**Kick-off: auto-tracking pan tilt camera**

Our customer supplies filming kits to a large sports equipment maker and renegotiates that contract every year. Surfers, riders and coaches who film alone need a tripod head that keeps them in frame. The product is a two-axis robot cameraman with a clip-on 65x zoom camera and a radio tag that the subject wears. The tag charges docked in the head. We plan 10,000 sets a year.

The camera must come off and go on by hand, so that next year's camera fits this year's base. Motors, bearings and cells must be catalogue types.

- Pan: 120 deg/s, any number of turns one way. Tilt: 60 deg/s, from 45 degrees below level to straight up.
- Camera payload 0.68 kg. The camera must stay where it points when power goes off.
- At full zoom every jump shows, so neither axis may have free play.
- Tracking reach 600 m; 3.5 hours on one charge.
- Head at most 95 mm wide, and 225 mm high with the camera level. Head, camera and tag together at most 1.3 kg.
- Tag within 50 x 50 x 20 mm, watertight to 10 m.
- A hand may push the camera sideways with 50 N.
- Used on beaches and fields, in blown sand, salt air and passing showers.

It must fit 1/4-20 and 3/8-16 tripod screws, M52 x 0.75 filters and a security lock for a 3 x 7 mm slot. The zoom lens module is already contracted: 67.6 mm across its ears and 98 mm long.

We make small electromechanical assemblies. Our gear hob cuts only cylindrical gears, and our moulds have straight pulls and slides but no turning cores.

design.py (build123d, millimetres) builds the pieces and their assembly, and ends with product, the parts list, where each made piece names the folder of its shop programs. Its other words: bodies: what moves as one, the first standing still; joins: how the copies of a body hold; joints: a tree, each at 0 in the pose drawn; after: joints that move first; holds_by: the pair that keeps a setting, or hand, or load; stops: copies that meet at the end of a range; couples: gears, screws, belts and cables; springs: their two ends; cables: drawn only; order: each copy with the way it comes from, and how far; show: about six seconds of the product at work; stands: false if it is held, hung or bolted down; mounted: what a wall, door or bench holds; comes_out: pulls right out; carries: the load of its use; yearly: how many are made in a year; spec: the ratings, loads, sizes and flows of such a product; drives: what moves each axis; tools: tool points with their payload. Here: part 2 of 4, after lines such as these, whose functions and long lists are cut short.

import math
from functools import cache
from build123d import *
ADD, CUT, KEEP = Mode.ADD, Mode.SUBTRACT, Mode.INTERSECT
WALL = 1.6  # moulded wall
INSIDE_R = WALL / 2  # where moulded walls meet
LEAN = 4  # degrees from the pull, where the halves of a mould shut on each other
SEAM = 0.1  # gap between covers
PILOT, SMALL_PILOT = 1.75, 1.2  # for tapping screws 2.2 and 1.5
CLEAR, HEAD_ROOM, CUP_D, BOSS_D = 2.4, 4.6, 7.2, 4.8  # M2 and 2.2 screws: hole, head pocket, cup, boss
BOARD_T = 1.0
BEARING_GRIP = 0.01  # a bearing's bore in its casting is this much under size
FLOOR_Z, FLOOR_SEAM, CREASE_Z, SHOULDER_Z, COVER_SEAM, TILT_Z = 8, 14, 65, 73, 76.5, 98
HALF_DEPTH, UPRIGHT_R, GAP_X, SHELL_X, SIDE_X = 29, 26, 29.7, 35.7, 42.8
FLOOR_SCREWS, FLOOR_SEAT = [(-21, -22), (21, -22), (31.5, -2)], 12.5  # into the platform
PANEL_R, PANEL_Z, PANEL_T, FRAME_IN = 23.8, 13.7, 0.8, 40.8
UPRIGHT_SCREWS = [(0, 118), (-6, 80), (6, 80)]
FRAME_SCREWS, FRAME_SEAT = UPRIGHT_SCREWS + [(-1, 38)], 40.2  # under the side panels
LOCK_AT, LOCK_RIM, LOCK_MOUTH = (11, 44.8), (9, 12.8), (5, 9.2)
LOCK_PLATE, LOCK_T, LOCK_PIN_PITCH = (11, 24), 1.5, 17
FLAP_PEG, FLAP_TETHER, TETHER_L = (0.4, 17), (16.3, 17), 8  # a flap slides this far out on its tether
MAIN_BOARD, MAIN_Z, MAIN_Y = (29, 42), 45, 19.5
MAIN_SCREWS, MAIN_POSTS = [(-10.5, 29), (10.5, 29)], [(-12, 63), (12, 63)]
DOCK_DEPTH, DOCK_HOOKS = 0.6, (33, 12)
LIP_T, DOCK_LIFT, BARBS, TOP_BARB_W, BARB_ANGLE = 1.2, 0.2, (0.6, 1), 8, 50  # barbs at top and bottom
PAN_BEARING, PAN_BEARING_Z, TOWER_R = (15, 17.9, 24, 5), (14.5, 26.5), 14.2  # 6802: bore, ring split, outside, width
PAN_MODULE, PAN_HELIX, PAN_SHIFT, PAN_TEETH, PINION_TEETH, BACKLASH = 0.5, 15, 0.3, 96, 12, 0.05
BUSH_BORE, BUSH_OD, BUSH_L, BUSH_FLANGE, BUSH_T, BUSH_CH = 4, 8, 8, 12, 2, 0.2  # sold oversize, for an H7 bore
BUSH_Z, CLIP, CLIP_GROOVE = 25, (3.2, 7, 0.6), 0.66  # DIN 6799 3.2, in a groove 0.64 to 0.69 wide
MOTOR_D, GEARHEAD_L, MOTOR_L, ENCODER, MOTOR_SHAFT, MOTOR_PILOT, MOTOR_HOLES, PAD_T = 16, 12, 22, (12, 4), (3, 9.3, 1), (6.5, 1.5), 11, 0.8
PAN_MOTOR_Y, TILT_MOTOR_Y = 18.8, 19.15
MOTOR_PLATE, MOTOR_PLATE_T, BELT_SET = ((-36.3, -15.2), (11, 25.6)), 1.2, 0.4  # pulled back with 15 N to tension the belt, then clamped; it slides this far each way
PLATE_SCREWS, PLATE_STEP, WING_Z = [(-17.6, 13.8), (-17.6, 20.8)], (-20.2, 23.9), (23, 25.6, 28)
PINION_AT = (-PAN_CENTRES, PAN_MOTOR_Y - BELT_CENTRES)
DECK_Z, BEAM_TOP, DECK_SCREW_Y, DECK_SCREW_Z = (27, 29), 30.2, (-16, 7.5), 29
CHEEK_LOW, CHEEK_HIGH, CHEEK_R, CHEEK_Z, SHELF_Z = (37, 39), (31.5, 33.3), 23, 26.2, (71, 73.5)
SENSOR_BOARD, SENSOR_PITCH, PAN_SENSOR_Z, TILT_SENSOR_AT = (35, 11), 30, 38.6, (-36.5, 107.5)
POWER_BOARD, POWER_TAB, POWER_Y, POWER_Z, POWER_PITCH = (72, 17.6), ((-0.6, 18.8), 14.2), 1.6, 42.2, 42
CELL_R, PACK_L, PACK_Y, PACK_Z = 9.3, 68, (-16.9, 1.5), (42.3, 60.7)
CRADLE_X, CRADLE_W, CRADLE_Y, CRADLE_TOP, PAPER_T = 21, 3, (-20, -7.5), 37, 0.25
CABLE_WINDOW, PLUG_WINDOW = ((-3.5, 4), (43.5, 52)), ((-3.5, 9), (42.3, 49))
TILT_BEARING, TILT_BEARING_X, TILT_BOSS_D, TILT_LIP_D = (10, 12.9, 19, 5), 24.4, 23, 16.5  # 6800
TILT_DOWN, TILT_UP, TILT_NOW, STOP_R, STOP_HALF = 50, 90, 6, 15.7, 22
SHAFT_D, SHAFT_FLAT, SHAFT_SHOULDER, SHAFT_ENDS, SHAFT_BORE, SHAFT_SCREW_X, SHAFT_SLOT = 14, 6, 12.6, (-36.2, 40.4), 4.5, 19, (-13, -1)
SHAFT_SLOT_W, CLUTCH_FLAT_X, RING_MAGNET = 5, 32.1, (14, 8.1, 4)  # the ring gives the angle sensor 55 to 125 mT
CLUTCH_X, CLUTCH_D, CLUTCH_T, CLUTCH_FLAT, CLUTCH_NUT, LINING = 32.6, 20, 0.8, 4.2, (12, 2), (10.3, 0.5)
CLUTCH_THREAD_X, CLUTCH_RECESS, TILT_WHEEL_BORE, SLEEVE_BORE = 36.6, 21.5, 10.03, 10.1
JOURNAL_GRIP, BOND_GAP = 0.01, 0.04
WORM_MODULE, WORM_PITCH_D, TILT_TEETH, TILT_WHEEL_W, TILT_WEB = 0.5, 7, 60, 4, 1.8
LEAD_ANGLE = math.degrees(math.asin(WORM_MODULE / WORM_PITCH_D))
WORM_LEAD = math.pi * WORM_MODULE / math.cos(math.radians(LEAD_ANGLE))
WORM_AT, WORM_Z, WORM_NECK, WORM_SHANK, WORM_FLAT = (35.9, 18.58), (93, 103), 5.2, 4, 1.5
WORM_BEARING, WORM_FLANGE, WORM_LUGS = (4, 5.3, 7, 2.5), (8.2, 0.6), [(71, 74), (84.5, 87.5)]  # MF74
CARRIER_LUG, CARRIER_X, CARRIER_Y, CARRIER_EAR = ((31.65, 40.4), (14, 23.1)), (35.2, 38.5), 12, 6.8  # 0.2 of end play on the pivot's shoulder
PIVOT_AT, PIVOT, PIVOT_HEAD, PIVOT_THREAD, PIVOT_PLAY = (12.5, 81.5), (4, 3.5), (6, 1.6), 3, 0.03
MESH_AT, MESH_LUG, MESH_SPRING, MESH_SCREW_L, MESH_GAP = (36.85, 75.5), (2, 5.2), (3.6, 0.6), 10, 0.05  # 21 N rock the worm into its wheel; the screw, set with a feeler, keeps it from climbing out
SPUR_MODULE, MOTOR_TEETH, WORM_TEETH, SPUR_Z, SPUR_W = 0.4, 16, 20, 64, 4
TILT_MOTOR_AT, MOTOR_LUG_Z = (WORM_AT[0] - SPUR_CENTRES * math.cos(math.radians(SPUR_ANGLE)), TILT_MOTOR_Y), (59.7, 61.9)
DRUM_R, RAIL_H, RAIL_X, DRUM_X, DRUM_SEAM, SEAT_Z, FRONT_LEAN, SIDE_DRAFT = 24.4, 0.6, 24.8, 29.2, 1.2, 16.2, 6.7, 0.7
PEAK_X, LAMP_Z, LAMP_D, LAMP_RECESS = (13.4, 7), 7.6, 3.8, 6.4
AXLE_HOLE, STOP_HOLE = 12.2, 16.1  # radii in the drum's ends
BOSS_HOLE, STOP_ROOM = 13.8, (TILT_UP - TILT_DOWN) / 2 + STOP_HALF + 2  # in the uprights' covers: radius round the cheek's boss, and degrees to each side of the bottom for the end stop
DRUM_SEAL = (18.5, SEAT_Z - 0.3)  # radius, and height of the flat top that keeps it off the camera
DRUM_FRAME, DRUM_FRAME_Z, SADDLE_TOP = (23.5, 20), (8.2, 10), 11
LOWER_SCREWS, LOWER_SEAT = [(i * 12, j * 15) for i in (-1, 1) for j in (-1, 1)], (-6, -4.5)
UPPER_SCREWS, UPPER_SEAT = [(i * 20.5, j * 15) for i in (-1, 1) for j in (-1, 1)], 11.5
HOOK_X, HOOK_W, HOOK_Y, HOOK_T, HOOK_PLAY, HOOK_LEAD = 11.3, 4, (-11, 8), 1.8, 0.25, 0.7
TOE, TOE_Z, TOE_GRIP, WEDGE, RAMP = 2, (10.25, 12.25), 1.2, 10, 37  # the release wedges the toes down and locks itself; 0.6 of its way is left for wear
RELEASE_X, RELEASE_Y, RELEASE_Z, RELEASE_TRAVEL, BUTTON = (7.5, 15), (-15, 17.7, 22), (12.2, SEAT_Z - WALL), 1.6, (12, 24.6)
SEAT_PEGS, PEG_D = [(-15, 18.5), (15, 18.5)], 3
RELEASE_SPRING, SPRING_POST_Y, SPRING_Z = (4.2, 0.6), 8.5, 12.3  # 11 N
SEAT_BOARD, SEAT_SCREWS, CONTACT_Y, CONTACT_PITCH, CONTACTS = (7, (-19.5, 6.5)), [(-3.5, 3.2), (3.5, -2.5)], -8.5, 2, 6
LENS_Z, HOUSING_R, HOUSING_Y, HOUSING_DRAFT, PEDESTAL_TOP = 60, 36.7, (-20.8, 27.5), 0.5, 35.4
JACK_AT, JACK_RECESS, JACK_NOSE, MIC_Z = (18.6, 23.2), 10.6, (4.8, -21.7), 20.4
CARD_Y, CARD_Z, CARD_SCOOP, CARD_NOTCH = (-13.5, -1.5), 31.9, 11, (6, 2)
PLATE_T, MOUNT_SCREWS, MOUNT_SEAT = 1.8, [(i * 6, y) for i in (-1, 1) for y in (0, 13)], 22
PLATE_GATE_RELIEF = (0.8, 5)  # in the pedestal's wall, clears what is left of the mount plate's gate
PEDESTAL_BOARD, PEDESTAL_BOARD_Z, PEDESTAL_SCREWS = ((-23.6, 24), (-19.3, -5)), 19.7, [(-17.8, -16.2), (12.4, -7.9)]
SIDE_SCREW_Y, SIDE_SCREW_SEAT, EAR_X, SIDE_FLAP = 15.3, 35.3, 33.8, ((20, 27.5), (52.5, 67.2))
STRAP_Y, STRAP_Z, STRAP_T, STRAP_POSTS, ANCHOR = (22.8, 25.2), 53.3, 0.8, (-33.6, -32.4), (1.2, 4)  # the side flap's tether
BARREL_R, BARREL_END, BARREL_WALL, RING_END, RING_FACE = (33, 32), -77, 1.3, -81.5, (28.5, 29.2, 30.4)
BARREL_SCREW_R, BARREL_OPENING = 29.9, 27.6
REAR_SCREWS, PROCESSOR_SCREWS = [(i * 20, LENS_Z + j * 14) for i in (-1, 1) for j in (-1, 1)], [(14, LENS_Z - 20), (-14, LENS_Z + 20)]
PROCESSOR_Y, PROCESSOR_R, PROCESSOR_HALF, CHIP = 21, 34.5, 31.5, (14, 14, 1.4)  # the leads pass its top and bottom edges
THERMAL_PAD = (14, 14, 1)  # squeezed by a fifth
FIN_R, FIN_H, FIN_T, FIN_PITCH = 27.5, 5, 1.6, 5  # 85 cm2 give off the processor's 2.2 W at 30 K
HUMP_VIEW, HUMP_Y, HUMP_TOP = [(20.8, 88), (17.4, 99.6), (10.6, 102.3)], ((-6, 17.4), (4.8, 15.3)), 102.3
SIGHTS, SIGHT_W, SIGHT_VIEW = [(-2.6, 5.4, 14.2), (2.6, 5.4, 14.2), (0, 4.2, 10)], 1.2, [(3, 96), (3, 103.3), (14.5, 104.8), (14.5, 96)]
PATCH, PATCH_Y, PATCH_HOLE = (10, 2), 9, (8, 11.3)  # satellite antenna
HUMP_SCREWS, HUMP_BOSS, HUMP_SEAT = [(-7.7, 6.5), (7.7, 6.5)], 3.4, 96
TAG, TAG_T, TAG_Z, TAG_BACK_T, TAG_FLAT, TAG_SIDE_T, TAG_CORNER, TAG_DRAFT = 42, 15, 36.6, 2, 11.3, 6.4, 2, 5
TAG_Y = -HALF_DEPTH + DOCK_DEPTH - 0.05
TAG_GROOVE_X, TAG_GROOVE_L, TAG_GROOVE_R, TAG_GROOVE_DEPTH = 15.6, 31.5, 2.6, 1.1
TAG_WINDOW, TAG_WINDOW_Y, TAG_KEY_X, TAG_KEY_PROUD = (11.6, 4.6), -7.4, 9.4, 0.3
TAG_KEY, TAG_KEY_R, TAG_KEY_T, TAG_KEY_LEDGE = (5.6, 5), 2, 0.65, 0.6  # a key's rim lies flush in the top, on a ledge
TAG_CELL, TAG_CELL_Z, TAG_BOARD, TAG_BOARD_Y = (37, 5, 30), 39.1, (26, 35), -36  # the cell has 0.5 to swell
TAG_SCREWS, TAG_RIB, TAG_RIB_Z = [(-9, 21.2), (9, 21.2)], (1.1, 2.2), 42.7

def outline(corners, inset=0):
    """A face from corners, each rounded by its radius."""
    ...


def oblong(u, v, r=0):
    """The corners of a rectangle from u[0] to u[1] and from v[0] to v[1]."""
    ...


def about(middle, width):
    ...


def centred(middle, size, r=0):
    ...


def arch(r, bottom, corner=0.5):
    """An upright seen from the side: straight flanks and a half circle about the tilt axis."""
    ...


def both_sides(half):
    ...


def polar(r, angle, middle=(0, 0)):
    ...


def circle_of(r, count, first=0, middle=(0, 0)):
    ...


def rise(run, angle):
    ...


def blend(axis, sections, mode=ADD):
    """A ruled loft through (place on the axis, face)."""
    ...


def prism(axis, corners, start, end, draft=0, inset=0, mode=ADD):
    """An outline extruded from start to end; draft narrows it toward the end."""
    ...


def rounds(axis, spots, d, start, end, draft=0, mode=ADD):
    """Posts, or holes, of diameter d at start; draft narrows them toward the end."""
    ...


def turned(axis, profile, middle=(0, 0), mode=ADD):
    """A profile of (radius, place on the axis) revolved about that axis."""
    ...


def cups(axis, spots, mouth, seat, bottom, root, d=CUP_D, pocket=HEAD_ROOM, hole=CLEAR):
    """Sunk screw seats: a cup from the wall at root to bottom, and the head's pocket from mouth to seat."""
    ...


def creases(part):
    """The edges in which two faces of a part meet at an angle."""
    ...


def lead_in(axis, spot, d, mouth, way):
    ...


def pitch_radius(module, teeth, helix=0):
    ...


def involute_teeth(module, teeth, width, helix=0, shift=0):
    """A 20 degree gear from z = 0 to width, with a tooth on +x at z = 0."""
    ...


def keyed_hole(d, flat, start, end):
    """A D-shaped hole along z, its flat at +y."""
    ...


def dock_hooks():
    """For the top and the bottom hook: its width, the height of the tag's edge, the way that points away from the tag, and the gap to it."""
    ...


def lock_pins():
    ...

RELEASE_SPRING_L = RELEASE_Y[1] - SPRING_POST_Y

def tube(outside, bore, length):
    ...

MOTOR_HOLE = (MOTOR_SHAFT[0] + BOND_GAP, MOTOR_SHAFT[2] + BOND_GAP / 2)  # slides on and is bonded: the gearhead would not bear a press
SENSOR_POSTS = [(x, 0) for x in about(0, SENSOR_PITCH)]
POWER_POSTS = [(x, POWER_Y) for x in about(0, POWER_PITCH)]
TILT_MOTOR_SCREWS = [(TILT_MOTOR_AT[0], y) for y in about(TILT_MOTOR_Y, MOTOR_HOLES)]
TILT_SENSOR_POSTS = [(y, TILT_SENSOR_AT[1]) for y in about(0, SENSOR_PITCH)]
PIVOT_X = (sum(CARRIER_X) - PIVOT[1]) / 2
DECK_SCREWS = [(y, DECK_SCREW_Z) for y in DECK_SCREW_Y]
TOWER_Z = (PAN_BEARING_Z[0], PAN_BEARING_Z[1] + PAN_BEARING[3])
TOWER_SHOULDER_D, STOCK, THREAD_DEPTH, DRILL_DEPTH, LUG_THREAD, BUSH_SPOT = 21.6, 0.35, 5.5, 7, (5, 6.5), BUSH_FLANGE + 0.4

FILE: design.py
@cache
def platform_casting():
    x, parting, (wing_x, wing_y), cell = CHEEK_LOW[0], sum(DECK_Z) / 2, PLATE_SCREWS[1], CELL_R + PAPER_T
    edge, notch = MOTOR_PLATE[0][1] + SEAM, MOTOR_PLATE[1][0] - BELT_SET - SEAM  # the motor plate slides along this edge
    with BuildPart() as casting:
        prism("Z", [(-x, -20), (-27, -20, 2), (-24, -25.2, 1), (-18, -25.2, 1), (-15, -17, 2), (15, -17, 2), (18, -25.2, 1), (24, -25.2, 1), (27, -20, 2), (x, -20),
                    (x, 10.6), (19, 10.6, 2), (15, 15.5, 2), (edge, 15.5), (edge, notch, 0.5), (-x, notch)], *DECK_Z)
        prism("Z", oblong(about(0, 2 * x - 6), (DECK_SCREW_Y[0] - 0.5, DECK_SCREW_Y[1] + 2.5), 1), DECK_Z[1], BEAM_TOP, 3)  # carries a knock from the cheeks to the tower
        for end in TOWER_Z:
            rounds("Z", [(0, 0)], 2 * TOWER_R + 0.4, parting, end, 1)
        rounds("Z", [PINION_AT], BUSH_OD + 3.4, DECK_Z[1], BUSH_Z + BUSH_L, 1.5)
        rounds("Z", FLOOR_SCREWS, 5.8, DECK_Z[0], FLOOR_SEAM, 1.5)
        rounds("Z", SENSOR_POSTS, 4.8, DECK_Z[1], PAN_SENSOR_Z, 1)
        rounds("Z", POWER_POSTS, 5.2, DECK_Z[1], POWER_Z, 1)
        prism("Z", [(wing_x - 2.6, 7), (-12, 7), (-12, 15), (wing_x + 2.6, 17), (wing_x + 2.6, wing_y + 2.6, 2.5), (wing_x - 2.6, wing_y + 2.6, 2.5)], parting, WING_Z[1], 1)  # wing under the motor plate
        rounds("Z", PLATE_SCREWS, 4.8, WING_Z[1], WING_Z[0], 1.5)
        for side in (-1, 1):
            for y, z in DECK_SCREWS:
                for end in about(z, 5.6):
                    prism("Z", oblong(sorted((side * (x - 8.5), side * x)), about(y, 5.8)), parting, end, 0.7)
            with BuildPart(mode=Mode.PRIVATE) as cradle:  # carries the battery, and keeps it off the spindle's nut
                prism("Z", oblong(about(side * CRADLE_X, CRADLE_W), CRADLE_Y, 0.8), DECK_Z[1], CRADLE_TOP, 1.5)
                prism("X", oblong((-50, PACK_Y[0] + cell), about(PACK_Z[0], 2 * cell), cell), -x, x, mode=CUT)
            add(cradle.part)
        for lug, z in MAIN_SCREWS:
            for end in about(z, 5):
                prism("Z", oblong(about(lug, 5), (MAIN_Y - 7.5, MAIN_Y)), parting, end, 0.7)
        for end, shoulder in zip(TOWER_Z, (TOWER_Z[0] + PAN_BEARING[3] - STOCK, PAN_BEARING_Z[1] + STOCK)):
            rounds("Z", [(0, 0)], PAN_BEARING[2] - 2 * STOCK, end, shoulder, 1.5, CUT)
        rounds("Z", [(0, 0)], TOWER_SHOULDER_D + 0.3, PAN_BEARING_Z[1] + 1, PAN_BEARING_Z[0] + 4, 1, CUT)
        rounds("Z", [PINION_AT], BUSH_OD - 1, BUSH_Z + BUSH_L, DECK_Z[0], 1.5, CUT)
    return casting.part


def tapped(axis, spots, d, pitch, mouth, way, depth=THREAD_DEPTH, drilled=DRILL_DEPTH):
    rounds(axis, spots, d, mouth, mouth + way * depth, mode=CUT)
    rounds(axis, spots, d - pitch, mouth, mouth + way * drilled, mode=CUT)


@cache
def make_platform():
    with BuildPart() as platform:
        add(platform_casting())
        for z in PAN_BEARING_Z:
            rounds("Z", [(0, 0)], PAN_BEARING[2] - BEARING_GRIP, z, z + PAN_BEARING[3], mode=CUT)
        for mouth, way in zip(TOWER_Z, (1, -1)):
            lead_in("Z", (0, 0), PAN_BEARING[2], mouth, way)
        rounds("Z", [PINION_AT], BUSH_OD, BUSH_Z, BUSH_Z + BUSH_L, mode=CUT)
        rounds("Z", [PINION_AT], BUSH_SPOT, BUSH_Z, DECK_Z[0], mode=CUT)
        lead_in("Z", PINION_AT, BUSH_OD, DECK_Z[0], 1)
        rounds("Z", PLATE_SCREWS, 2, WING_Z[0], WING_Z[2], mode=CUT)
        tapped("Y", MAIN_SCREWS, 2, 0.4, MAIN_Y, -1, *LUG_THREAD)
        tapped("Z", SENSOR_POSTS, 2, 0.4, PAN_SENSOR_Z, -1)
        tapped("Z", POWER_POSTS, 2, 0.4, POWER_Z, -1)
        tapped("Z", FLOOR_SCREWS, 2, 0.4, FLOOR_SEAM, 1)
        for side in (-1, 1):
            tapped("X", DECK_SCREWS, 3, 0.5, side * CHEEK_LOW[0], -side, *LUG_THREAD)
    return platform.part


def cheek_blank():
    """A cranked plate: low and outboard beside the battery, high and inboard round the bearing."""
    (low_in, low_out), (high_in, high_out), top = CHEEK_LOW, CHEEK_HIGH, TILT_Z + CHEEK_R
    prism("Y", [(low_in, CHEEK_Z), (low_out, CHEEK_Z), (low_out, SHELF_Z[1] - 0.2, 1), (high_out, SHELF_Z[1], 0.8), (high_out, top), (high_in, top),
                (high_in, SHELF_Z[0] + 0.2, 1), (low_in, SHELF_Z[0], 0.8)], -CHEEK_R, CHEEK_R)
    prism("X", arch(CHEEK_R, CHEEK_Z, 2), high_in, low_out, mode=KEEP)
    rounds("X", [(0, TILT_Z)], TILT_BOSS_D + 0.4, high_in, TILT_BEARING_X, 1.5)
    rounds("X", [(0, TILT_Z)], TILT_BOSS_D + 4, high_in, GAP_X + 0.3, 3)
    middle = 270 - (TILT_UP - TILT_DOWN) / 2
    prism("X", [polar(r, middle + a, (0, TILT_Z)) for r, a in ((10.8, -STOP_HALF), (STOP_R, -STOP_HALF), (STOP_R, 0), (STOP_R, STOP_HALF), (10.8, STOP_HALF), (10.8, 0))], high_in, 26.6, 1)  # end stop
    rounds("X", UPRIGHT_SCREWS, 5.2, high_out, low_out, 1.5)
    rounds("X", FRAME_SCREWS[3:], 5.2, low_in, low_in - 2, 1.5)
    prism("X", oblong((DECK_SCREW_Y[0] + 3, DECK_SCREW_Y[1] - 3), (DECK_Z[1] + 0.05, DECK_Z[1] + 1.8)), low_in, low_in - 1.5)  # key between the platform's lugs
    prism("X", oblong((PACK_Y[0] + CELL_R + 0.2, PACK_Y[0] + CELL_R + 3), (46.5, PACK_Z[1] - CELL_R - 0.1), 0.8), low_in, 31.5, 1.5)  # battery rest
    rounds("X", [(0, TILT_Z)], TILT_BEARING[2] - 2 * STOCK, TILT_BEARING_X, TILT_BEARING_X + TILT_BEARING[3] - STOCK, 1.5, CUT)
    rounds("X", [(0, TILT_Z)], TILT_LIP_D + 0.2, high_out, TILT_BEARING_X + 4, 1.5, CUT)
    rounds("X", DECK_SCREWS, 3.3, *CHEEK_LOW, mode=CUT)


@cache
def cheek_casting(side):
    with BuildPart() as casting:
        cheek_blank()
        if side > 0:  # room, pivot and spring seat for the worm's carrier; the motor's lug
            fork, low, high = MOTOR_PILOT[0] / 2 + 0.05, CARRIER_Y - 0.5, CARRIER_LUG[1][0] - 0.5
            stop = TILT_MOTOR_AT[0] + fork  # the motor slides into a fork with its gear on
            prism("X", [(low, MOTOR_LUG_Z[1] + 0.09), (30, MOTOR_LUG_Z[1] + 0.09), (30, 130), (high, 130), (high, PIVOT_AT[1]), (low, PIVOT_AT[1])], CHEEK_HIGH[0], CHEEK_LOW[1], mode=CUT)
            rounds("X", [PIVOT_AT], 6, CHEEK_HIGH[0], PIVOT_X, 1)
            prism("X", oblong(MESH_LUG, (SHELF_Z[1] - 1, MESH_AT[1] + 2.6)), CHEEK_HIGH[1], CHEEK_LOW[1], 0.6)
            rounds("X", [(0, TILT_Z)], CLUTCH_D + 1.4, CHEEK_HIGH[1], CLUTCH_X - 0.5, 3, CUT)
            prism("X", oblong(*PLUG_WINDOW, 1.5), *CHEEK_LOW, mode=CUT)
            y = TILT_MOTOR_Y
            prism("X", oblong((y - 7.8, y + 7.4), (MOTOR_LUG_Z[0] - 0.09, MOTOR_LUG_Z[1] + 0.09)), CHEEK_LOW[0], 22.5, 0.6)
            prism("Z", [(20, y - fork - 0.2), (stop, y - fork, fork - 0.1), (stop, y + fork, fork - 0.1), (20, y + fork + 0.2)], MOTOR_LUG_Z[0] - 1, MOTOR_LUG_Z[1] + 1, mode=CUT)
        else:  # sensor posts, the harness's window, and the lock plate's seat
            rounds("X", TILT_SENSOR_POSTS, 4.8, CHEEK_HIGH[1], -TILT_SENSOR_AT[0], 1.5)
            prism("X", oblong(*CABLE_WINDOW, 1.5), *CHEEK_LOW, mode=CUT)
            rounds("X", [LOCK_AT], 9, *CHEEK_LOW, mode=CUT)
            rounds("X", lock_pins(), 2.5, CHEEK_LOW[1], CHEEK_LOW[1] + LOCK_T, 1.5)
            rounds("X", lock_pins(), 5, CHEEK_LOW[1], FRAME_IN - LOCK_T)
            mirror(about=Plane.YZ, mode=Mode.REPLACE)
    return casting.part


def cheek_holes(side):
    rounds("X", [(0, TILT_Z)], TILT_BEARING[2] - BEARING_GRIP, side * TILT_BEARING_X, side * (TILT_BEARING_X + TILT_BEARING[3]), mode=CUT)
    lead_in("X", (0, TILT_Z), TILT_BEARING[2], side * TILT_BEARING_X, side)
    rounds("X", FRAME_SCREWS + (TILT_SENSOR_POSTS if side < 0 else []), 2, side * CHEEK_HIGH[0], side * CHEEK_LOW[1], mode=CUT)


@cache
def make_right_cheek():
    with BuildPart() as cheek:
        add(cheek_casting(1))
        cheek_holes(1)
        rounds("X", [PIVOT_AT], 3, CHEEK_HIGH[0], PIVOT_X, mode=CUT)
        rounds("Y", [MESH_AT], 2, *MESH_LUG, mode=CUT)
        rounds("Z", TILT_MOTOR_SCREWS, 2.2, MOTOR_LUG_Z[0] - 1, MOTOR_LUG_Z[1] + 1, mode=CUT)
    return cheek.part


@cache
def make_left_cheek():
    with BuildPart() as cheek:
        add(cheek_casting(-1))
        cheek_holes(-1)
    return cheek.part


BATTERY_PAD, BATTERY_PAD_T = oblong((PACK_Y[0] - 5, PACK_Y[1] + 3), about(PACK_Z[1], 13), 3), 4


@cache
def make_battery_pad():
    with BuildPart() as pad:
        prism("Z", BATTERY_PAD, 0, BATTERY_PAD_T)
    return pad.part


# ---------------------------------------------------------------- tilt drive
WORM_SHOULDER = WORM_LUGS[1][1] + WORM_FLANGE[1]
WORM_ROOT_D = WORM_PITCH_D - 2.4 * WORM_MODULE
WORM_SLACK = BACKLASH + 2 * rise(WORM_AT[1] - WORM_PITCH_D / 2 - pitch_radius(WORM_MODULE, TILT_TEETH, LEAD_ANGLE), 20)  # the thread is this much thicker: it bears on both flanks
WORM_GROOVE = WORM_LEAD / 2 - WORM_SLACK - rise(WORM_PITCH_D - WORM_ROOT_D, 20)  # width at the root
WORM_GEAR_L = WORM_LUGS[0][0] - WORM_FLANGE[1] - SPUR_Z
WORM_FLAT_Z = SPUR_Z + WORM_GEAR_L + 0.3


def worm_profile():
    r, shank = WORM_PITCH_D / 2 + WORM_MODULE, WORM_SHANK / 2
    return [(shank - 0.3, SPUR_Z), (shank, SPUR_Z + 0.3), (shank, WORM_SHOULDER), (WORM_NECK / 2, WORM_SHOULDER), (WORM_NECK / 2, WORM_Z[0]), (r, WORM_Z[0]), (r, WORM_Z[1])]


@cache
def make_worm():
    root, out = WORM_ROOT_D / 2, WORM_PITCH_D / 2 + WORM_MODULE + 0.1
    flare = WORM_GROOVE / 2 + rise(out - root, 20)
    with BuildPart(mode=Mode.PRIVATE) as groove:
        with BuildLine():
            path = Helix(WORM_LEAD, WORM_LEAD, WORM_PITCH_D / 2)
        with BuildSketch(Plane.XZ):
            Polygon((root, -WORM_GROOVE / 2), (out, -flare), (out, flare), (root, WORM_GROOVE / 2), align=None)
        sweep(path=path, is_frenet=True)
    with BuildPart() as worm:
        turned("Z", [(0, SPUR_Z), *worm_profile(), (0, WORM_Z[1])])
        for k in range(-4, 4):  # a groove lies on +x at the height of the tilt axis
            with Locations((0, 0, TILT_Z + k * WORM_LEAD)):
                add(groove.part, mode=CUT)
        prism("Z", oblong((WORM_FLAT, WORM_SHANK), about(0, WORM_SHANK)), SPUR_Z, WORM_FLAT_Z, mode=CUT)
    return worm.part


@cache
def carrier_casting():
    (x, y), parting, (low, high) = CARRIER_LUG, CARRIER_X[0], WORM_LUGS
    with BuildPart() as casting:
        for z in ((low[0] - STOCK, low[1]), (high[0], high[1] + STOCK)):
            for end in x:
                prism("X", oblong(y, z), parting, end, 0.7)
        web = WORM_AT[1] - WORM_BEARING[2] / 2 - 0.1
        prism("X", [(CARRIER_Y, low[0] + 0.3, 1), (web, low[0] + 0.3), (web, high[1] - 0.3), (y[0], high[1] - 0.3), (CARRIER_Y, high[0])], *CARRIER_X, 0.6)
        rounds("X", [PIVOT_AT], CARRIER_EAR, *CARRIER_X, 1)
    return casting.part


@cache
def make_worm_carrier():
    bottom, top = WORM_LUGS[0][0], WORM_LUGS[1][1]
    with BuildPart() as carrier:
        add(carrier_casting())
        prism("Z", centred(WORM_AT, (30, 30)), bottom, top, mode=KEEP)
        rounds("Z", [WORM_AT], WORM_BEARING[2] - BEARING_GRIP, bottom, top, mode=CUT)
        lead_in("Z", WORM_AT, WORM_BEARING[2] - 0.2, bottom, 1)
        lead_in("Z", WORM_AT, WORM_BEARING[2] - 0.2, top, -1)
        rounds("X", [PIVOT_AT], PIVOT[0], *CARRIER_X, mode=CUT)
    return carrier.part


MESH_SPRING_L = CARRIER_Y - MESH_LUG[1]


def make_mesh_spring():
    return tube(MESH_SPRING[0], MESH_SPRING[0] - 2 * MESH_SPRING[1], MESH_SPRING_L)


@cache
def make_tilt_wheel():
    """Bronze on steel, in lithium grease with PTFE; run in under the mesh spring until the worm has bedded in."""
    with BuildPart() as wheel:
        involute_teeth(WORM_MODULE, TILT_TEETH, TILT_WHEEL_W, LEAD_ANGLE)
        rounds("Z", [(0, 0)], CLUTCH_RECESS, TILT_WHEEL_W, TILT_WEB, mode=CUT)
        rounds("Z", [(0, 0)], TILT_WHEEL_BORE, 0, TILT_WEB, mode=CUT)
        lead_in("Z", (0, 0), TILT_WHEEL_BORE, 0, 1)
    return wheel.part


@cache
def make_motor_gear():
    with BuildPart() as gear:
        involute_teeth(SPUR_MODULE, MOTOR_TEETH, SPUR_W)
        keyed_hole(*MOTOR_HOLE, 0, SPUR_W)
    return gear.part


WORM_GEAR_HOLE = (WORM_SHANK + BOND_GAP, WORM_FLAT + BOND_GAP / 2)  # slides on and is bonded under a 5 N weight, which leaves both bearings preloaded


@cache
def make_worm_gear():
    with BuildPart() as gear:
        involute_teeth(SPUR_MODULE, WORM_TEETH, SPUR_W)
        rounds("Z", [(0, 0)], WORM_NECK, SPUR_W, WORM_GEAR_L)
        keyed_hole(*WORM_GEAR_HOLE, 0, WORM_GEAR_L)
    return gear.part


def shaft_end(side):
    """One end of the tilt shaft, from the tip inward: (radius, x). The left journal is m5, so that the shaft ties both cheeks together."""
    tip, r, shoulder = SHAFT_ENDS[side > 0], (TILT_BEARING[0] + JOURNAL_GRIP * (side < 0)) / 2, side * TILT_BEARING_X
    seat, step = (RING_MAGNET[1] - 0.1) / 2, tip + RING_MAGNET[2]
    nose = [(r - 0.5, tip), (r, tip - 0.5)] if side > 0 else [(seat - 0.3, tip), (seat, tip + 0.3), (seat, step), (r - 0.3, step), (r, step + 0.3)]
    return [*nose, (r, shoulder), (SHAFT_SHOULDER / 2, shoulder), (SHAFT_SHOULDER / 2, shoulder - side), (SHAFT_D / 2, shoulder - side)]


@cache
def make_tilt_shaft():
    with BuildPart() as shaft:
        turned("X", [(0, SHAFT_ENDS[0]), *shaft_end(-1), *shaft_end(1)[::-1], (0, SHAFT_ENDS[1])])
        prism("Z", centred((0, 0), (2 * TILT_BEARING_X, SHAFT_D)), SHAFT_FLAT, SHAFT_D, mode=CUT)
        prism("Z", oblong((CLUTCH_FLAT_X, SHAFT_ENDS[1]), about(0, SHAFT_D)), CLUTCH_FLAT, SHAFT_D, mode=CUT)
        rounds("X", [(0, 0)], SHAFT_BORE, SHAFT_ENDS[0], SHAFT_SLOT[1] - 2, mode=CUT)  # the harness runs in at the slot and out at the end
        lead_in("X", (0, 0), SHAFT_BORE, SHAFT_ENDS[0], 1)
        prism("Z", oblong(SHAFT_SLOT, about(0, SHAFT_SLOT_W), SHAFT_SLOT_W / 2), -SHAFT_BORE / 2, SHAFT_D, mode=CUT)
        rounds("Z", [(x, 0) for x in about(0, 2 * SHAFT_SCREW_X)], 3, -SHAFT_D, SHAFT_D, mode=CUT)
    return shaft.part


WASHER_HOLE = (TILT_BEARING[0] + 0.15, CLUTCH_FLAT + 0.05)
SLEEVE_L = CLUTCH_X - TILT_BEARING_X - TILT_BEARING[3]


@cache
def make_clutch_sleeve():
    with BuildPart() as sleeve:
        add(tube(SHAFT_SHOULDER, SLEEVE_BORE, SLEEVE_L))
        lead_in("Z", (0, 0), SLEEVE_BORE, 0, 1)
    return sleeve.part


@cache
def make_clutch_washer():
    with BuildPart() as washer:
        rounds("Z", [(0, 0)], CLUTCH_D, 0, CLUTCH_T)
        keyed_hole(*WASHER_HOLE, 0, CLUTCH_T)
    return washer.part


# ---------------------------------------------------------------- drum
def front_at(z):
    """The leaning front that the drum's upper shell and the pedestal share."""
    return -DRUM_R + rise(z - DRUM_SEAM, FRONT_LEAN)


def plan_at(z, inset=0):
    side, rear = DRUM_X - rise(z - DRUM_SEAM, SIDE_DRAFT), DRUM_R - rise(z - DRUM_SEAM, 1)
    if inset:
        return outline(oblong((-side, side), (front_at(z), rear), 2.2), inset)
    return outline(both_sides([(RAIL_X - 0.4, front_at(z)), (RAIL_X, front_at(z) - RAIL_H), (side, front_at(z) - RAIL_H, 0.6), (side, rear + RAIL_H, 0.6), (RAIL_X, rear + RAIL_H), (RAIL_X - 0.4, rear)]))


@cache
def column_skin(bottom, top, inset=0):
    with BuildPart() as skin:
        blend("Z", [(z, plan_at(z, inset)) for z in (bottom, top)])
    return skin.part


@cache
def belly_skin(inset=0):
    """The drum's round lower half, with a raised rail at each end."""
    top = DRUM_SEAM - SEAM + bool(inset)
    with BuildPart() as skin:
        for r, x in [(DRUM_R, DRUM_X)] if inset else [(DRUM_R + RAIL_H, DRUM_X)]:
            prism("X", [(-r, top + inset), (-r, -r, r), (r, -r, r), (r, top + inset)], -x, x, inset=inset)
        if not inset:
            with BuildPart(mode=Mode.PRIVATE) as band:
                prism("X", centred((0, 0), (60, 60)), -RAIL_X, RAIL_X)
                blend("X", [(x, outline([(-r, 5), (-r, -r, r), (r, -r, r), (r, 5)])) for x, r in
                            ((-RAIL_X, DRUM_R + RAIL_H), (0.4 - RAIL_X, DRUM_R), (RAIL_X - 0.4, DRUM_R), (RAIL_X, DRUM_R + RAIL_H))], CUT)
            add(band.part, mode=CUT)
        prism("Z", centred((0, 0), (2 * DRUM_X, 70)), top, -30, 1.5, inset, KEEP)
        if inset:
            fillet([e for e in skin.edges() if e.bounding_box().size.X < 1 and e.center().Z < top - SEAM], INSIDE_R)
    return skin.part


def peak(grow=0):
    return both_sides([(PEAK_X[0] + grow + 1, DRUM_SEAM - 1), (PEAK_X[1] + grow, LAMP_Z + grow - SEAM / 2, 1)])


def lamp_opening(mode=CUT):
    y = front_at(LAMP_Z)
    turned("Y", [(0, y - 1), (LAMP_RECESS / 2, y - 1), (LAMP_RECESS / 2, y + 0.1), (LAMP_D / 2 + 0.3, y + 0.6), (LAMP_D / 2 + 0.05, y + 0.6), (LAMP_D / 2 + 0.05, y + 3), (0, y + 3)], (0, LAMP_Z), mode)


STOP_NOTCH = [(-STOP_HOLE, 5), (-STOP_HOLE, -STOP_HOLE, STOP_HOLE), (STOP_HOLE, -STOP_HOLE, STOP_HOLE), (STOP_HOLE, 5)]


@cache
def make_lower_drum():
    with BuildPart() as drum:
        add(belly_skin())
        add(belly_skin(WALL), mode=CUT)
        with BuildPart(mode=Mode.PRIVATE) as tongue:
            prism("X", [(-DRUM_R, DRUM_SEAM - 1), (WALL + 0.3 - DRUM_R, DRUM_SEAM - 1), (WALL + 0.2 - DRUM_R, LAMP_Z), (front_at(LAMP_Z), LAMP_Z), (-DRUM_R, DRUM_SEAM)], -20, 20)
            prism("Y", peak(), -30, -20, mode=KEEP)
        add(tongue.part)
        prism("X", [(1 - DRUM_R, DRUM_SEAM - 1), (WALL + 0.3 - DRUM_R, DRUM_SEAM - 1), (WALL + 0.4 - DRUM_R, -5), (1.4 - DRUM_R, -5)], -PEAK_X[0] - 1, PEAK_X[0] + 1)  # its root
        lamp_opening()
        prism("X", STOP_NOTCH, -30, 30, mode=CUT)
        with BuildPart(mode=Mode.PRIVATE) as bosses:
            rounds("Z", LOWER_SCREWS, BOSS_D - 0.2, LOWER_SEAT[0], -DRUM_R, -0.6)
            add(belly_skin(WALL / 2), mode=KEEP)
        add(bosses.part)
        rounds("Z", LOWER_SCREWS, PILOT, LOWER_SEAT[0], LOWER_SEAT[0] - 9, 0.5, CUT)
    return drum.part


@cache
def make_drum_seal():
    """Felt on the drum's end, round its openings; drawn squeezed, as it runs on the upright's cover."""
    (r, top), inner, run = DRUM_SEAL, DRUM_X - 1, GAP_X - 0.02
    low = -r - 1
    with BuildPart() as seal:
        rounds("X", [(0, 0)], 2 * r, inner, run)
        rounds("X", [(0, 0)], 2 * BOSS_HOLE, inner, run, mode=CUT)
        prism("X", STOP_NOTCH, inner, run, mode=CUT)
        prism("Y", [(run, low), (run, top), (DRUM_X - rise(top - DRUM_SEAM, SIDE_DRAFT), top), (DRUM_X, DRUM_SEAM), (DRUM_X, DRUM_SEAM - SEAM),
                    (DRUM_X - rise(DRUM_SEAM - SEAM - low, 1.5), low)], low, -low, mode=KEEP)  # follows the drafts of both drum halves
    return seal.part


def hook_windows(front, back, grow):
    return [oblong(about(i * HOOK_X, HOOK_W + 2 * grow), (y - front, y + HOOK_T + back)) for i in (-1, 1) for y in HOOK_Y]


CONTACT_BLOCK = (CONTACTS * CONTACT_PITCH + 0.4, 2.6)
CONTACT_WINDOW = centred((0, CONTACT_Y), (CONTACT_BLOCK[0] + 0.8, CONTACT_BLOCK[1] + 0.8))


def upper_drum_notches(mode=CUT):
    prism("Y", peak(SEAM), -30, -20, mode=mode)
    lamp_opening(mode)
    rounds("X", [(0, 0)], 2 * AXLE_HOLE, -30, 30, mode=mode)
    prism("Z", oblong(about(0, BUTTON[0] + 0.7), (DRUM_R - 2.5, DRUM_R + 1)), DRUM_SEAM, SEAT_Z - WALL, 0.6, mode=mode)  # for the release

@cache
def make_upper_drum():
    with BuildPart() as drum:
        add(column_skin(DRUM_SEAM, SEAT_Z))
        add(column_skin(DRUM_SEAM, SEAT_Z - WALL, WALL), mode=CUT)
        upper_drum_notches()
        cups("Z", UPPER_SCREWS, SEAT_Z, UPPER_SEAT, DRUM_FRAME_Z[1], SEAT_Z - WALL)  # under the camera
        for peg in SEAT_PEGS:
            turned("Z", [(0, SEAT_Z), (PEG_D / 2, SEAT_Z), (PEG_D / 2 - 0.02, SEAT_Z + 1), (PEG_D / 2 - 0.5, SEAT_Z + PLATE_T - 0.2), (0, SEAT_Z + PLATE_T - 0.2)], peg)
        for window in hook_windows(TOE + HOOK_PLAY, HOOK_PLAY, HOOK_PLAY):
            prism("Z", window, SEAT_Z - WALL, SEAT_Z, mode=CUT)
            prism("Z", window, SEAT_Z - HOOK_LEAD, SEAT_Z, -45, mode=CUT)
        prism("Z", CONTACT_WINDOW, SEAT_Z - WALL, SEAT_Z, mode=CUT)
    return drum.part


LAMP_BACK = front_at(LAMP_Z) + WALL + 0.5


@cache
def make_lamp_lens():
    y, r = front_at(LAMP_Z), LAMP_D / 2
    with BuildPart() as lens:
        turned("Y", [(0, y - 0.9), (r, y - 0.9, r - 0.2), (r, LAMP_BACK), (r + 0.8, LAMP_BACK), (r + 0.8, LAMP_BACK + 1), (0, LAMP_BACK + 1)], (0, LAMP_Z))
    return lens.part


@cache
def make_drum_frame():
    (x, y), (under, top) = DRUM_FRAME, DRUM_FRAME_Z
    shaft_screws = [(i * SHAFT_SCREW_X, 0) for i in (-1, 1)]
    with BuildPart() as frame:
        prism("Z", both_sides([(x, y, 3), (x, -y + 1, 3), (SEAT_BOARD[0] + 2, -y + 1), (SEAT_BOARD[0], LAMP_BACK + 1.05)]), under, top)
        for spot in shaft_screws:  # saddles on the shaft's flat, with a flank to each side
            prism("Z", centred(spot, (7, 7), 1), under, SHAFT_FLAT, 1)
            for j in (-1, 1):
                prism("Z", centred((spot[0], j * (SHAFT_D / 2 + 0.95)), (8, 1.9)), under, -1.5, 0.6)
        rounds("Z", shaft_screws, 6, top, SADDLE_TOP)
        rounds("Z", shaft_screws, 3.3, SADDLE_TOP, SHAFT_FLAT, 0.6, CUT)
        cups("Z", LOWER_SCREWS, top, LOWER_SEAT[1], LOWER_SEAT[0], under)
        rounds("Z", UPPER_SCREWS, BOSS_D, under, 3.5, 1)
        rounds("Z", UPPER_SCREWS, PILOT, top, 3.5, 0.5, CUT)
        rounds("Z", SEAT_SCREWS, 3.6, under, SHAFT_FLAT + 0.4)
        rounds("Z", SEAT_SCREWS, SMALL_PILOT, top, SHAFT_FLAT + 0.4, 0.5, CUT)
        prism("Z", oblong(about(0, 2 * SEAT_BOARD[0] - 1), (-y + 1.4, -5.5), 1), under, top, mode=CUT)  # room for the seat board's parts
        prism("Z", oblong(about(0, LAMP_D - 0.6), (LAMP_BACK, -y + 2)), under, top, mode=CUT)  # lets the lamp's light reach its lens
        for i in (-1, 1):
            prism("Z", centred((i * HOOK_X, -1), (1.4, 12)), top, RELEASE_Z[0] - 0.2)  # the release slides on these,
            for guide in (-7.5, 7.5):  # between these,
                prism("Z", centred((i * (RELEASE_X[1] + 0.85), guide), (1.4, 5)), top, RELEASE_Z[1] - 0.4, 0.6)
            prism("Z", oblong(about(i * (RELEASE_X[0] + 0.2), 1.4), (-y + 1.2, RELEASE_Y[0] - RELEASE_TRAVEL)), top, RELEASE_Z[1] - 0.4, 0.6)  # and stops here
        half = RELEASE_SPRING[0] / 2 + 0.1
        prism("Z", both_sides([(half + 1.3, SPRING_POST_Y - 1.5), (half + 1.3, RELEASE_Y[1] - 3), (half, RELEASE_Y[1] - 3), (half, SPRING_POST_Y)]), top, RELEASE_Z[1] - 0.3, 0.6)
    return frame.part


RELEASE_NOSE_Z = TOE_Z[1] + rise(TOE_GRIP, WEDGE)


@cache
def make_release():
    (inner, outer), (front, bar, back), (under, top) = RELEASE_X, RELEASE_Y, RELEASE_Z
    low = DRUM_FRAME_Z[1] + 0.15
    with BuildPart() as release:
        prism("Z", both_sides([(inner, bar, 0.5), (inner, front), (outer, front, 1), (outer, back, 1)]), under, top)
        prism("Z", oblong(about(0, BUTTON[0]), (bar, BUTTON[1]), 0.8), top, low, 0.6)
        prism("Z", oblong(about(0, BUTTON[0]), (bar, BUTTON[1]), 2), low, top - WALL, 1, WALL, CUT)
        prism("Z", oblong(about(0, BUTTON[0]), (BUTTON[1] - WALL - 0.03, BUTTON[1]), 0.8), low, DRUM_SEAM + 0.3, 0.6, rise(top - low, 0.6))  # thumb plate
        for y in HOOK_Y:  # each window's front edge is a wedge below, and a ramp above
            edge, rear, nose = y - TOE + TOE_GRIP, y + HOOK_T + RELEASE_TRAVEL + HOOK_PLAY, RELEASE_NOSE_Z
            section = [(edge - rise(nose - under, 90 - WEDGE), under), (edge, nose), (edge, nose + 0.6), (edge - rise(top - nose - 0.6, RAMP), top), (rear, top), (rear, under)]
            for i in (-1, 1):
                prism("X", section, *about(i * HOOK_X, HOOK_W + 3 * HOOK_PLAY), mode=CUT)
    return release.part


def make_release_spring():
    return tube(RELEASE_SPRING[0], RELEASE_SPRING[0] - 2 * RELEASE_SPRING[1], RELEASE_SPRING_L)


# ---------------------------------------------------------------- camera
def twelve_sides(r, corner=1.5, middle=(0, LENS_Z)):
    return [(*spot, corner) for spot in circle_of(r / math.cos(math.radians(15)), 12, 15, middle)]


def housing_r(y):
    return HOUSING_R - rise(HOUSING_Y[1] - y, HOUSING_DRAFT)


@cache
def housing_skin(inset=0, front=HOUSING_Y[0], back=HOUSING_Y[1]):
    with BuildPart() as skin:
        blend("Y", [(y, outline(twelve_sides(HOUSING_R - rise(1, HOUSING_DRAFT) * (HOUSING_Y[1] - y), 3), inset)) for y in (back, front)])
    return skin.part


def barrel_screws():
    return circle_of(BARREL_SCREW_R, 4, 45, (0, LENS_Z))


HARNESS_HOLE = oblong((-3, 3), (17.5, 23), 1)  # in the housing's bottom
CARD_WINDOW = oblong((-28.5, -11.5), (CARD_Y[0] - 1.5, CARD_Y[1] + 1.5), 1)


def housing_bottom_openings(mode=CUT):
    rounds("Z", MOUNT_SCREWS, 2.8, 20, 27, mode=mode)
    rounds("Z", HUMP_SCREWS, 4.4, 20, 27, mode=mode)  # for the driver
    prism("Z", HARNESS_HOLE, 20, 27, mode=mode)
    prism("Z", CARD_WINDOW, 20, CARD_Z + 4.2, 1, mode=mode)


def housing_top_openings(mode=CUT):  # for the antenna's lead and the hump's bosses
    above, below = LENS_Z + HOUSING_R + 1, LENS_Z + HOUSING_R - 2.5
    rounds("Z", [PATCH_HOLE], 2.6, above, below, mode=mode)
    rounds("Z", HUMP_SCREWS, HUMP_BOSS + 0.1, above, HUMP_SEAT, mode=mode)
    rounds("Z", HUMP_SCREWS, 1.7, HUMP_SEAT, below, mode=mode)


def housing_side_openings(side, mode=CUT):
    rounds("X", [(SIDE_SCREW_Y, LENS_Z)], 3.7, side * (HOUSING_R + 1), side * SIDE_SCREW_SEAT, mode=mode)
    rounds("X", [(SIDE_SCREW_Y, LENS_Z)], 1.8, side * SIDE_SCREW_SEAT, side * (EAR_X - 0.2), mode=mode)
    if side < 0:
        prism("X", oblong((SIDE_FLAP[0][0], HOUSING_Y[1] + 2), SIDE_FLAP[1], 1.2), -HOUSING_R - 1, -HOUSING_R + WALL + 0.3, mode=mode)


@cache
def make_housing():
    front, back = HOUSING_Y
    with BuildPart() as housing:
        add(housing_skin())
        chamfer(housing.faces().sort_by(Axis.Y)[0].edges(), 0.5)
        add(housing_skin(WALL, front + WALL, back + 1), mode=CUT)
        fillet(housing.faces().filter_by(Plane.XZ).sort_by(Axis.Y)[1].edges(), INSIDE_R)
        for side in (-1, 1):  # ribs behind the side screws
            blend("Y", [(y, outline(oblong(sorted((side * x, side * (HOUSING_R - 1))), about(LENS_Z, w)))) for y, x, w in
                        ((front + 1, EAR_X - 0.35, 6.8), (SIDE_SCREW_Y + 3.2, EAR_X + 0.05, 6))])
            housing_side_openings(side)
        rounds("Y", [(0, LENS_Z)], 2 * BARREL_OPENING, front, front + WALL, mode=CUT)
        rounds("Y", barrel_screws(), CLEAR, front, front + WALL, mode=CUT)
        housing_bottom_openings()
        housing_top_openings()
    return housing.part


PROCESSOR_FACE = PROCESSOR_Y + BOARD_T
COOLER_Y = PROCESSOR_FACE + CHIP[2] + 0.8 * THERMAL_PAD[2]


@cache
def make_rear_cover():
    """The processor's heat sink: its block presses the thermal pad onto the chip."""
    back, inner = HOUSING_Y[1], HOUSING_Y[1] - WALL
    with BuildPart() as cover:
        prism("Y", twelve_sides(HOUSING_R, 3), back, inner, inset=WALL + SEAM)
        for k in range(-5, 6):
            length = 2 * math.sqrt(FIN_R ** 2 - (k * FIN_PITCH) ** 2)
            prism("Y", centred((k * FIN_PITCH, LENS_Z), (FIN_T, length), 0.7), back, back + FIN_H, 2)
        rounds("Y", REAR_SCREWS, 7, back, back + FIN_H, -2, CUT)
        cups("Y", REAR_SCREWS, back, back - 1.8, PROCESSOR_FACE, inner, 6.2, 4.4)
        prism("Y", centred((0, LENS_Z), CHIP, 1), inner, COOLER_Y, 3, -0.5)
        for z in about(STRAP_Z, STRAP_T + 1.8):  # the side flap's strap slides between these, its anchor doesn't
            prism("Y", oblong(STRAP_POSTS, about(z, 1.4)), inner, PROCESSOR_FACE + 0.3, 1)
    return cover.part


FLAP_BACK = WALL + SEAM - HOUSING_R


@cache
def make_side_flap():
    (front, back), (low, high) = SIDE_FLAP
    outer, inner, anchor = -HOUSING_R - 0.3, FLAP_BACK - 0.15, STRAP_POSTS[1] + TETHER_L
    with BuildPart() as flap:
        prism("X", [(front, low, 1.2), (back, low, 0.4), (back, high, 0.4), (front, high, 1.2)], inner, outer)
        chamfer(flap.faces().sort_by(Axis.X)[0].edges(), 0.3)
        prism("X", [(front + 2, LENS_Z - 3), (back - 2.2, LENS_Z), (front + 2, LENS_Z + 3)], outer, outer + 0.35, mode=CUT)  # thumb grip
        prism("Y", oblong((outer + 0.9, inner), about(LENS_Z, 7)), back, back - 1.4, mode=CUT)  # a nail gets under its rear edge
        for z, way in ((low, -1), (high, 1)):  # barbs behind the wall
            prism("Y", [(inner, z - way * SEAM), (FLAP_BACK, z - way * SEAM), (FLAP_BACK, z + way * 0.4), (FLAP_BACK + 0.3, z + way * 0.4), (FLAP_BACK + 1, z - way * 0.2),
                        (FLAP_BACK + 1, z - way * 1.6), (inner, z - way * 1.6)], *STRAP_Y)
        prism("Y", oblong((inner, anchor), about(STRAP_Z, STRAP_T)), *STRAP_Y)
        prism("Y", oblong((anchor, anchor + ANCHOR[0]), about(STRAP_Z, ANCHOR[1]), 0.3), *STRAP_Y)
    return flap.part


@cache
def hump_skin(inset=0):
    (foot_front, foot_back), (top_front, top_back) = HUMP_Y
    low, top = HUMP_VIEW[0][1], HUMP_TOP
    with BuildPart() as skin:
        prism("Y", both_sides([(HUMP_VIEW[0][0] + 1.1, low - 3), (*HUMP_VIEW[1], 3), (*HUMP_VIEW[2], 3)]), -10, 20, inset=inset)
        prism("X", [(foot_front - 2.3, low - 3), (foot_back, low - 3), (top_back, top + 0.05, 1.6), (top_front, top + 0.05, 2)], -30, 30, inset=inset, mode=KEEP)
        prism("Z", both_sides([(7.5, -12), (32, 10), (32, 30)]), low - 3, top + 1, 30, inset, KEEP)  # bevels the front corners
    return skin.part


@cache
def make_hump():
    with BuildPart() as hump:
        add(hump_skin())
        with BuildPart(mode=Mode.PRIVATE) as sights:
            for x, front, back in SIGHTS:
                prism("Z", oblong(about(x, SIGHT_W + 0.1), (front, back), 0.4), HUMP_TOP - 5, HUMP_TOP + 3, 0.6)
            prism("X", SIGHT_VIEW, -5, 5, mode=KEEP)
        add(sights.part)
        add(hump_skin(1.3), mode=CUT)
        add(housing_skin(), mode=CUT)
        rounds("Z", HUMP_SCREWS, HUMP_BOSS, HUMP_SEAT, HUMP_TOP - 1, -0.6)  # they stand in the housing's counterbores
        rounds("Z", HUMP_SCREWS, SMALL_PILOT, HUMP_SEAT, HUMP_TOP - 1.5, 0.5, CUT)
    return hump.part


def pedestal_front_openings(mode=CUT):
    (x, z), y = JACK_AT, front_at(JACK_AT[1])
    with BuildPart(mode=Mode.PRIVATE) as recess:  # runs up to the housing
        prism("Y", oblong(about(x, JACK_RECESS), (z - JACK_RECESS / 2, PEDESTAL_TOP + JACK_RECESS / 2), JACK_RECESS / 2), y - 2, y + 4)
        prism("X", [(-30, SEAT_Z), (front_at(SEAT_Z) + 0.6, SEAT_Z), (front_at(PEDESTAL_TOP) + 0.6, PEDESTAL_TOP), (-30, PEDESTAL_TOP)], 0, DRUM_X, mode=KEEP)
    add(recess.part, mode=mode)
    rounds("Y", [JACK_AT], JACK_NOSE[0] + 0.3, y, y + WALL + 0.5, mode=mode)
    y = front_at(MIC_Z)
    rounds("Y", [(0, MIC_Z)], 3.4, y - 2, y + 0.5, mode=mode)
    rounds("Y", [(0, MIC_Z)], 1.4, y, y + WALL + 0.4, mode=mode)


def card_slot(mode=CUT):
    prism("X", oblong(CARD_Y, about(CARD_Z, 1.5), 0.4), -DRUM_X - 1, WALL + 1 - DRUM_X, mode=mode)
    prism("Z", [(-DRUM_X - 1, CARD_Y[1] - 1), (1.2 - DRUM_X, CARD_Y[1] - 1), (0.3 - DRUM_X, CARD_SCOOP), (-DRUM_X - 1, CARD_SCOOP)], *about(CARD_Z + 0.4, 1.5), mode=mode)  # nail scoop
    prism("X", oblong((CARD_Y[1] - CARD_NOTCH[0] - 0.5, CARD_Y[1] - 0.5), (CARD_Z - 0.75 - CARD_NOTCH[1], CARD_Z + 0.5), 1.4), -DRUM_X - 1, 0.8 - DRUM_X, mode=mode)  # and a notch under the card's edge


PLATE_Z = (SEAT_Z, SEAT_Z + PLATE_T)
LEDGES = [(i, y) for i in (-1, 1) for y in (-16.8, 4, 18)]


@cache
def make_pedestal():
    with BuildPart() as pedestal:
        add(column_skin(SEAT_Z + SEAM, PEDESTAL_TOP))
        add(column_skin(SEAT_Z, PEDESTAL_TOP + 1, WALL), mode=CUT)
        for i, y in LEDGES:  # ribs that bear on the mount plate
            prism("Z", oblong(sorted((i * (DRUM_X - 3.6), i * (DRUM_X - 1.5))), about(y, 1.1)), PLATE_Z[1], PEDESTAL_TOP, -0.6)
        prism("Z", centred((DRUM_X - WALL, 0), PLATE_GATE_RELIEF, 0.3), SEAT_Z, PLATE_Z[1], 1, mode=CUT)
        add(housing_skin(0, -30, 30), mode=CUT)
        pedestal_front_openings()
        card_slot()
    return pedestal.part


CARD_SOCKET = (oblong((-27, -13), (CARD_Y[0] - 0.8, CARD_Y[1] + 0.8)), about(CARD_Z, 2))


def toe_windows():
    """The mould reaches the toes through these, and shuts on their leaning sides."""
    lean = rise(PLATE_Z[1] - TOE_Z[1], LEAN)
    for foot, mouth in zip(hook_windows(TOE, -HOOK_T, 0), hook_windows(TOE + lean, -HOOK_T, lean)):
        blend("Z", [(TOE_Z[1], outline(foot)), (PLATE_Z[1], outline(mouth))], CUT)


@cache
def make_mount_plate():
    under, top = PLATE_Z
    with BuildPart() as plate:
        extrude(plan_at(top, WALL + SEAM).moved(Location((0, 0, under))), amount=PLATE_T, dir=(0, 0, 1))
        for y in sorted({y for _, y in MOUNT_SCREWS}):
            cups("Z", [s for s in MOUNT_SCREWS if s[1] == y], under, MOUNT_SEAT, LENS_Z - housing_r(y), top, 8, 5.4, 2.8)
        toe_windows()
        prism("Z", CONTACT_WINDOW, under, top, mode=CUT)
        sole, tip = TOE_Z
        for i in (-1, 1):
            with BuildPart(mode=Mode.PRIVATE) as hooks:
                for y in HOOK_Y:  # the ramp under the toe pushes the release aside
                    prism("X", [(y, under), (y - 0.04, tip + rise(TOE - 0.04, WEDGE)), (y - TOE, tip), (y - TOE, tip - 0.4), (y - TOE + rise(tip - 0.4 - sole, RAMP), sole),
                                (y + HOOK_T - 0.1 - HOOK_LEAD, sole), (y + HOOK_T - 0.1, sole + HOOK_LEAD), (y + HOOK_T, under)], *about(i * HOOK_X, HOOK_W))
                prism("Y", [(i * HOOK_X + u, z) for u, z in both_sides([(HOOK_W / 2 - HOOK_LEAD, sole), (HOOK_W / 2, sole + HOOK_LEAD), (HOOK_W / 2, under)])], -DRUM_R, DRUM_R, mode=KEEP)
            add(hooks.part)
        rounds("Z", SEAT_PEGS, PEG_D + 0.1, under, top, 1, CUT)
        rounds("Z", PEDESTAL_SCREWS, 3.6, top, PEDESTAL_BOARD_Z, 1)
        rounds("Z", PEDESTAL_SCREWS, SMALL_PILOT, PEDESTAL_BOARD_Z, under, 0.5, CUT)
        prism("Z", oblong((-26.9, -23.9), (-12, -3), 0.5), top, CARD_SOCKET[1][0], 1)  # post under the card socket
    return plate.part


@cache
def make_barrel():
    back = HOUSING_Y[0]
    mouth = BARREL_R[1] - BARREL_WALL
    with BuildPart() as barrel:
        turned("Y", [(BARREL_OPENING, back), (BARREL_R[0], back), (BARREL_R[1], BARREL_END), (mouth, BARREL_END), (mouth - 0.5, back - WALL), (BARREL_OPENING, back - WALL)], (0, LENS_Z))
        rounds("Y", barrel_screws(), 4.4, back - WALL, back - 6, 1)
        rounds("Y", barrel_screws(), PILOT, back, back - 5.4, 0.5, CUT)
    return barrel.part


def ring_profile():
    """Outside from the front face back, then the bore: (radius, y)."""
    spigot = BARREL_R[1] - BARREL_WALL - 0.08
    return [(RING_FACE[2], RING_END), (BARREL_R[1] + 0.1, RING_END + 1.7), (BARREL_R[1] + 0.1, BARREL_END), (spigot, BARREL_END), (spigot, BARREL_END + 3.7), (spigot - 0.3, BARREL_END + 4),
            (RING_FACE[0], BARREL_END + 4), (RING_FACE[0], RING_END + 0.7), (RING_FACE[1], RING_END)]


@cache
def make_front_ring():
    with BuildPart() as ring:
        turned("Y", ring_profile())
    return ring.part


# ---------------------------------------------------------------- tag
TAG_SEAM, TAG_FRONT = TAG_Y - TAG_BACK_T, TAG_Y - TAG_T
TAG_SLOPE = math.atan2(TAG_T - TAG_SIDE_T, TAG / 2 - TAG_FLAT)
TAG_TOP, TAG_SLIDE_DRAFT = TAG_Z + TAG / 2, TAG_DRAFT + 0.6
TAG_ROOF = Pos(0, TAG_SEAM, TAG_TOP) * Rot(TAG_DRAFT, 0, 0) * Pos(0, TAG_WINDOW_Y, 0)  # middle of the display, on the sloping top


@cache
def tag_skin(inset=0):
    with BuildPart() as skin:
        prism("Y", centred((0, TAG_Z), (TAG, TAG), 0 if inset else TAG_CORNER), TAG_SEAM, TAG_FRONT - 1, TAG_DRAFT, inset)
        prism("Z", both_sides([(TAG / 2 + 2, -20), (TAG / 2 + 2, TAG_Y - TAG_SIDE_T + 2 * math.tan(TAG_SLOPE)), (TAG_FLAT, TAG_FRONT, 6)]), 0, 70, inset=inset, mode=KEEP)
        if inset:
            fillet(creases(skin.part).filter_by(lambda edge: edge.center().Y < TAG_SEAM - 1), INSIDE_R)
        else:
            fillet([e for e in skin.edges() if e.bounding_box().max.Y < TAG_SEAM - 3 and len([f for f in skin.faces() if any(e.is_same(k) for k in f.edges()) and abs(f.normal_at().Y) > 0.3]) == 1], 0.9)
    return skin.part


def tag_grooves(grow=0, mode=CUT):
    lift = TAG_GROOVE_R - TAG_GROOVE_DEPTH
    y = TAG_FRONT + (TAG_GROOVE_X - TAG_FLAT) * math.tan(TAG_SLOPE) - lift * math.cos(TAG_SLOPE)
    r, (low, high) = TAG_GROOVE_R + grow, about(TAG_Z + 0.5, TAG_GROOVE_L + 1 + 2 * grow)
    for i in (-1, 1):
        turned("Z", [(0, low), (r, low, r), (r, high, r), (0, high)], (i * (TAG_GROOVE_X + lift * math.sin(TAG_SLOPE) - 0.3), y), mode)


def tag_top_openings(mode=CUT):
    with BuildPart(mode=Mode.PRIVATE) as openings:
        prism("Z", centred((0, 0), TAG_WINDOW, 0.5), -WALL - 0.1, 1, -TAG_SLIDE_DRAFT)
        for seat in [centred((x, 0), TAG_KEY, TAG_KEY_R) for x in about(0, 2 * TAG_KEY_X)]:
            prism("Z", seat, -TAG_KEY_T, 1, -TAG_SLIDE_DRAFT)
            prism("Z", seat, -TAG_KEY_T, -WALL - 0.1, TAG_SLIDE_DRAFT, TAG_KEY_LEDGE)
    add(openings.part.moved(TAG_ROOF), mode=mode)


def tag_notches(mode=CUT):
    for (_, z, way, _), width, barb in zip(dock_hooks(), (TOP_BARB_W, DOCK_HOOKS[1]), BARBS):
        prism("Y", oblong(about(0, width + 0.6), (z - way * (barb + SEAM), z + way)), TAG_SEAM, TAG_SEAM - 1.5, mode=mode)


TAG_SILL = oblong(about(0, DOCK_HOOKS[1] + 3.4), (TAG_Z - TAG / 2 + 1.4, TAG_Z - TAG / 2 + BARBS[1] + 1.3))  # thickens the wall behind the bottom notch


@cache
def tag_room(inset):
    with BuildPart() as room:
        add(tag_skin(inset))
        tag_grooves(inset * 0.8)
    return room.part


@cache
def make_tag_case():
    with BuildPart() as case:
        add(tag_skin())
        tag_grooves()
        add(tag_room(WALL), mode=CUT)
        rounds("Y", TAG_SCREWS, 3.6, TAG_FRONT + 1.2, TAG_BOARD_Y - BOARD_T, 0.6)  # bosses and ribs under the board
        rounds("Y", TAG_SCREWS, SMALL_PILOT, TAG_BOARD_Y - BOARD_T, TAG_FRONT + WALL + 0.8, 0.5, CUT)
        for x, _ in TAG_SCREWS:
            prism("Y", centred((x, TAG_RIB_Z), TAG_RIB), TAG_FRONT + 1.2, TAG_BOARD_Y - BOARD_T, 0.6)
        prism("Y", TAG_SILL, TAG_FRONT + 5, TAG_SEAM, 0.6)
        tag_top_openings()
        tag_notches()
    return case.part
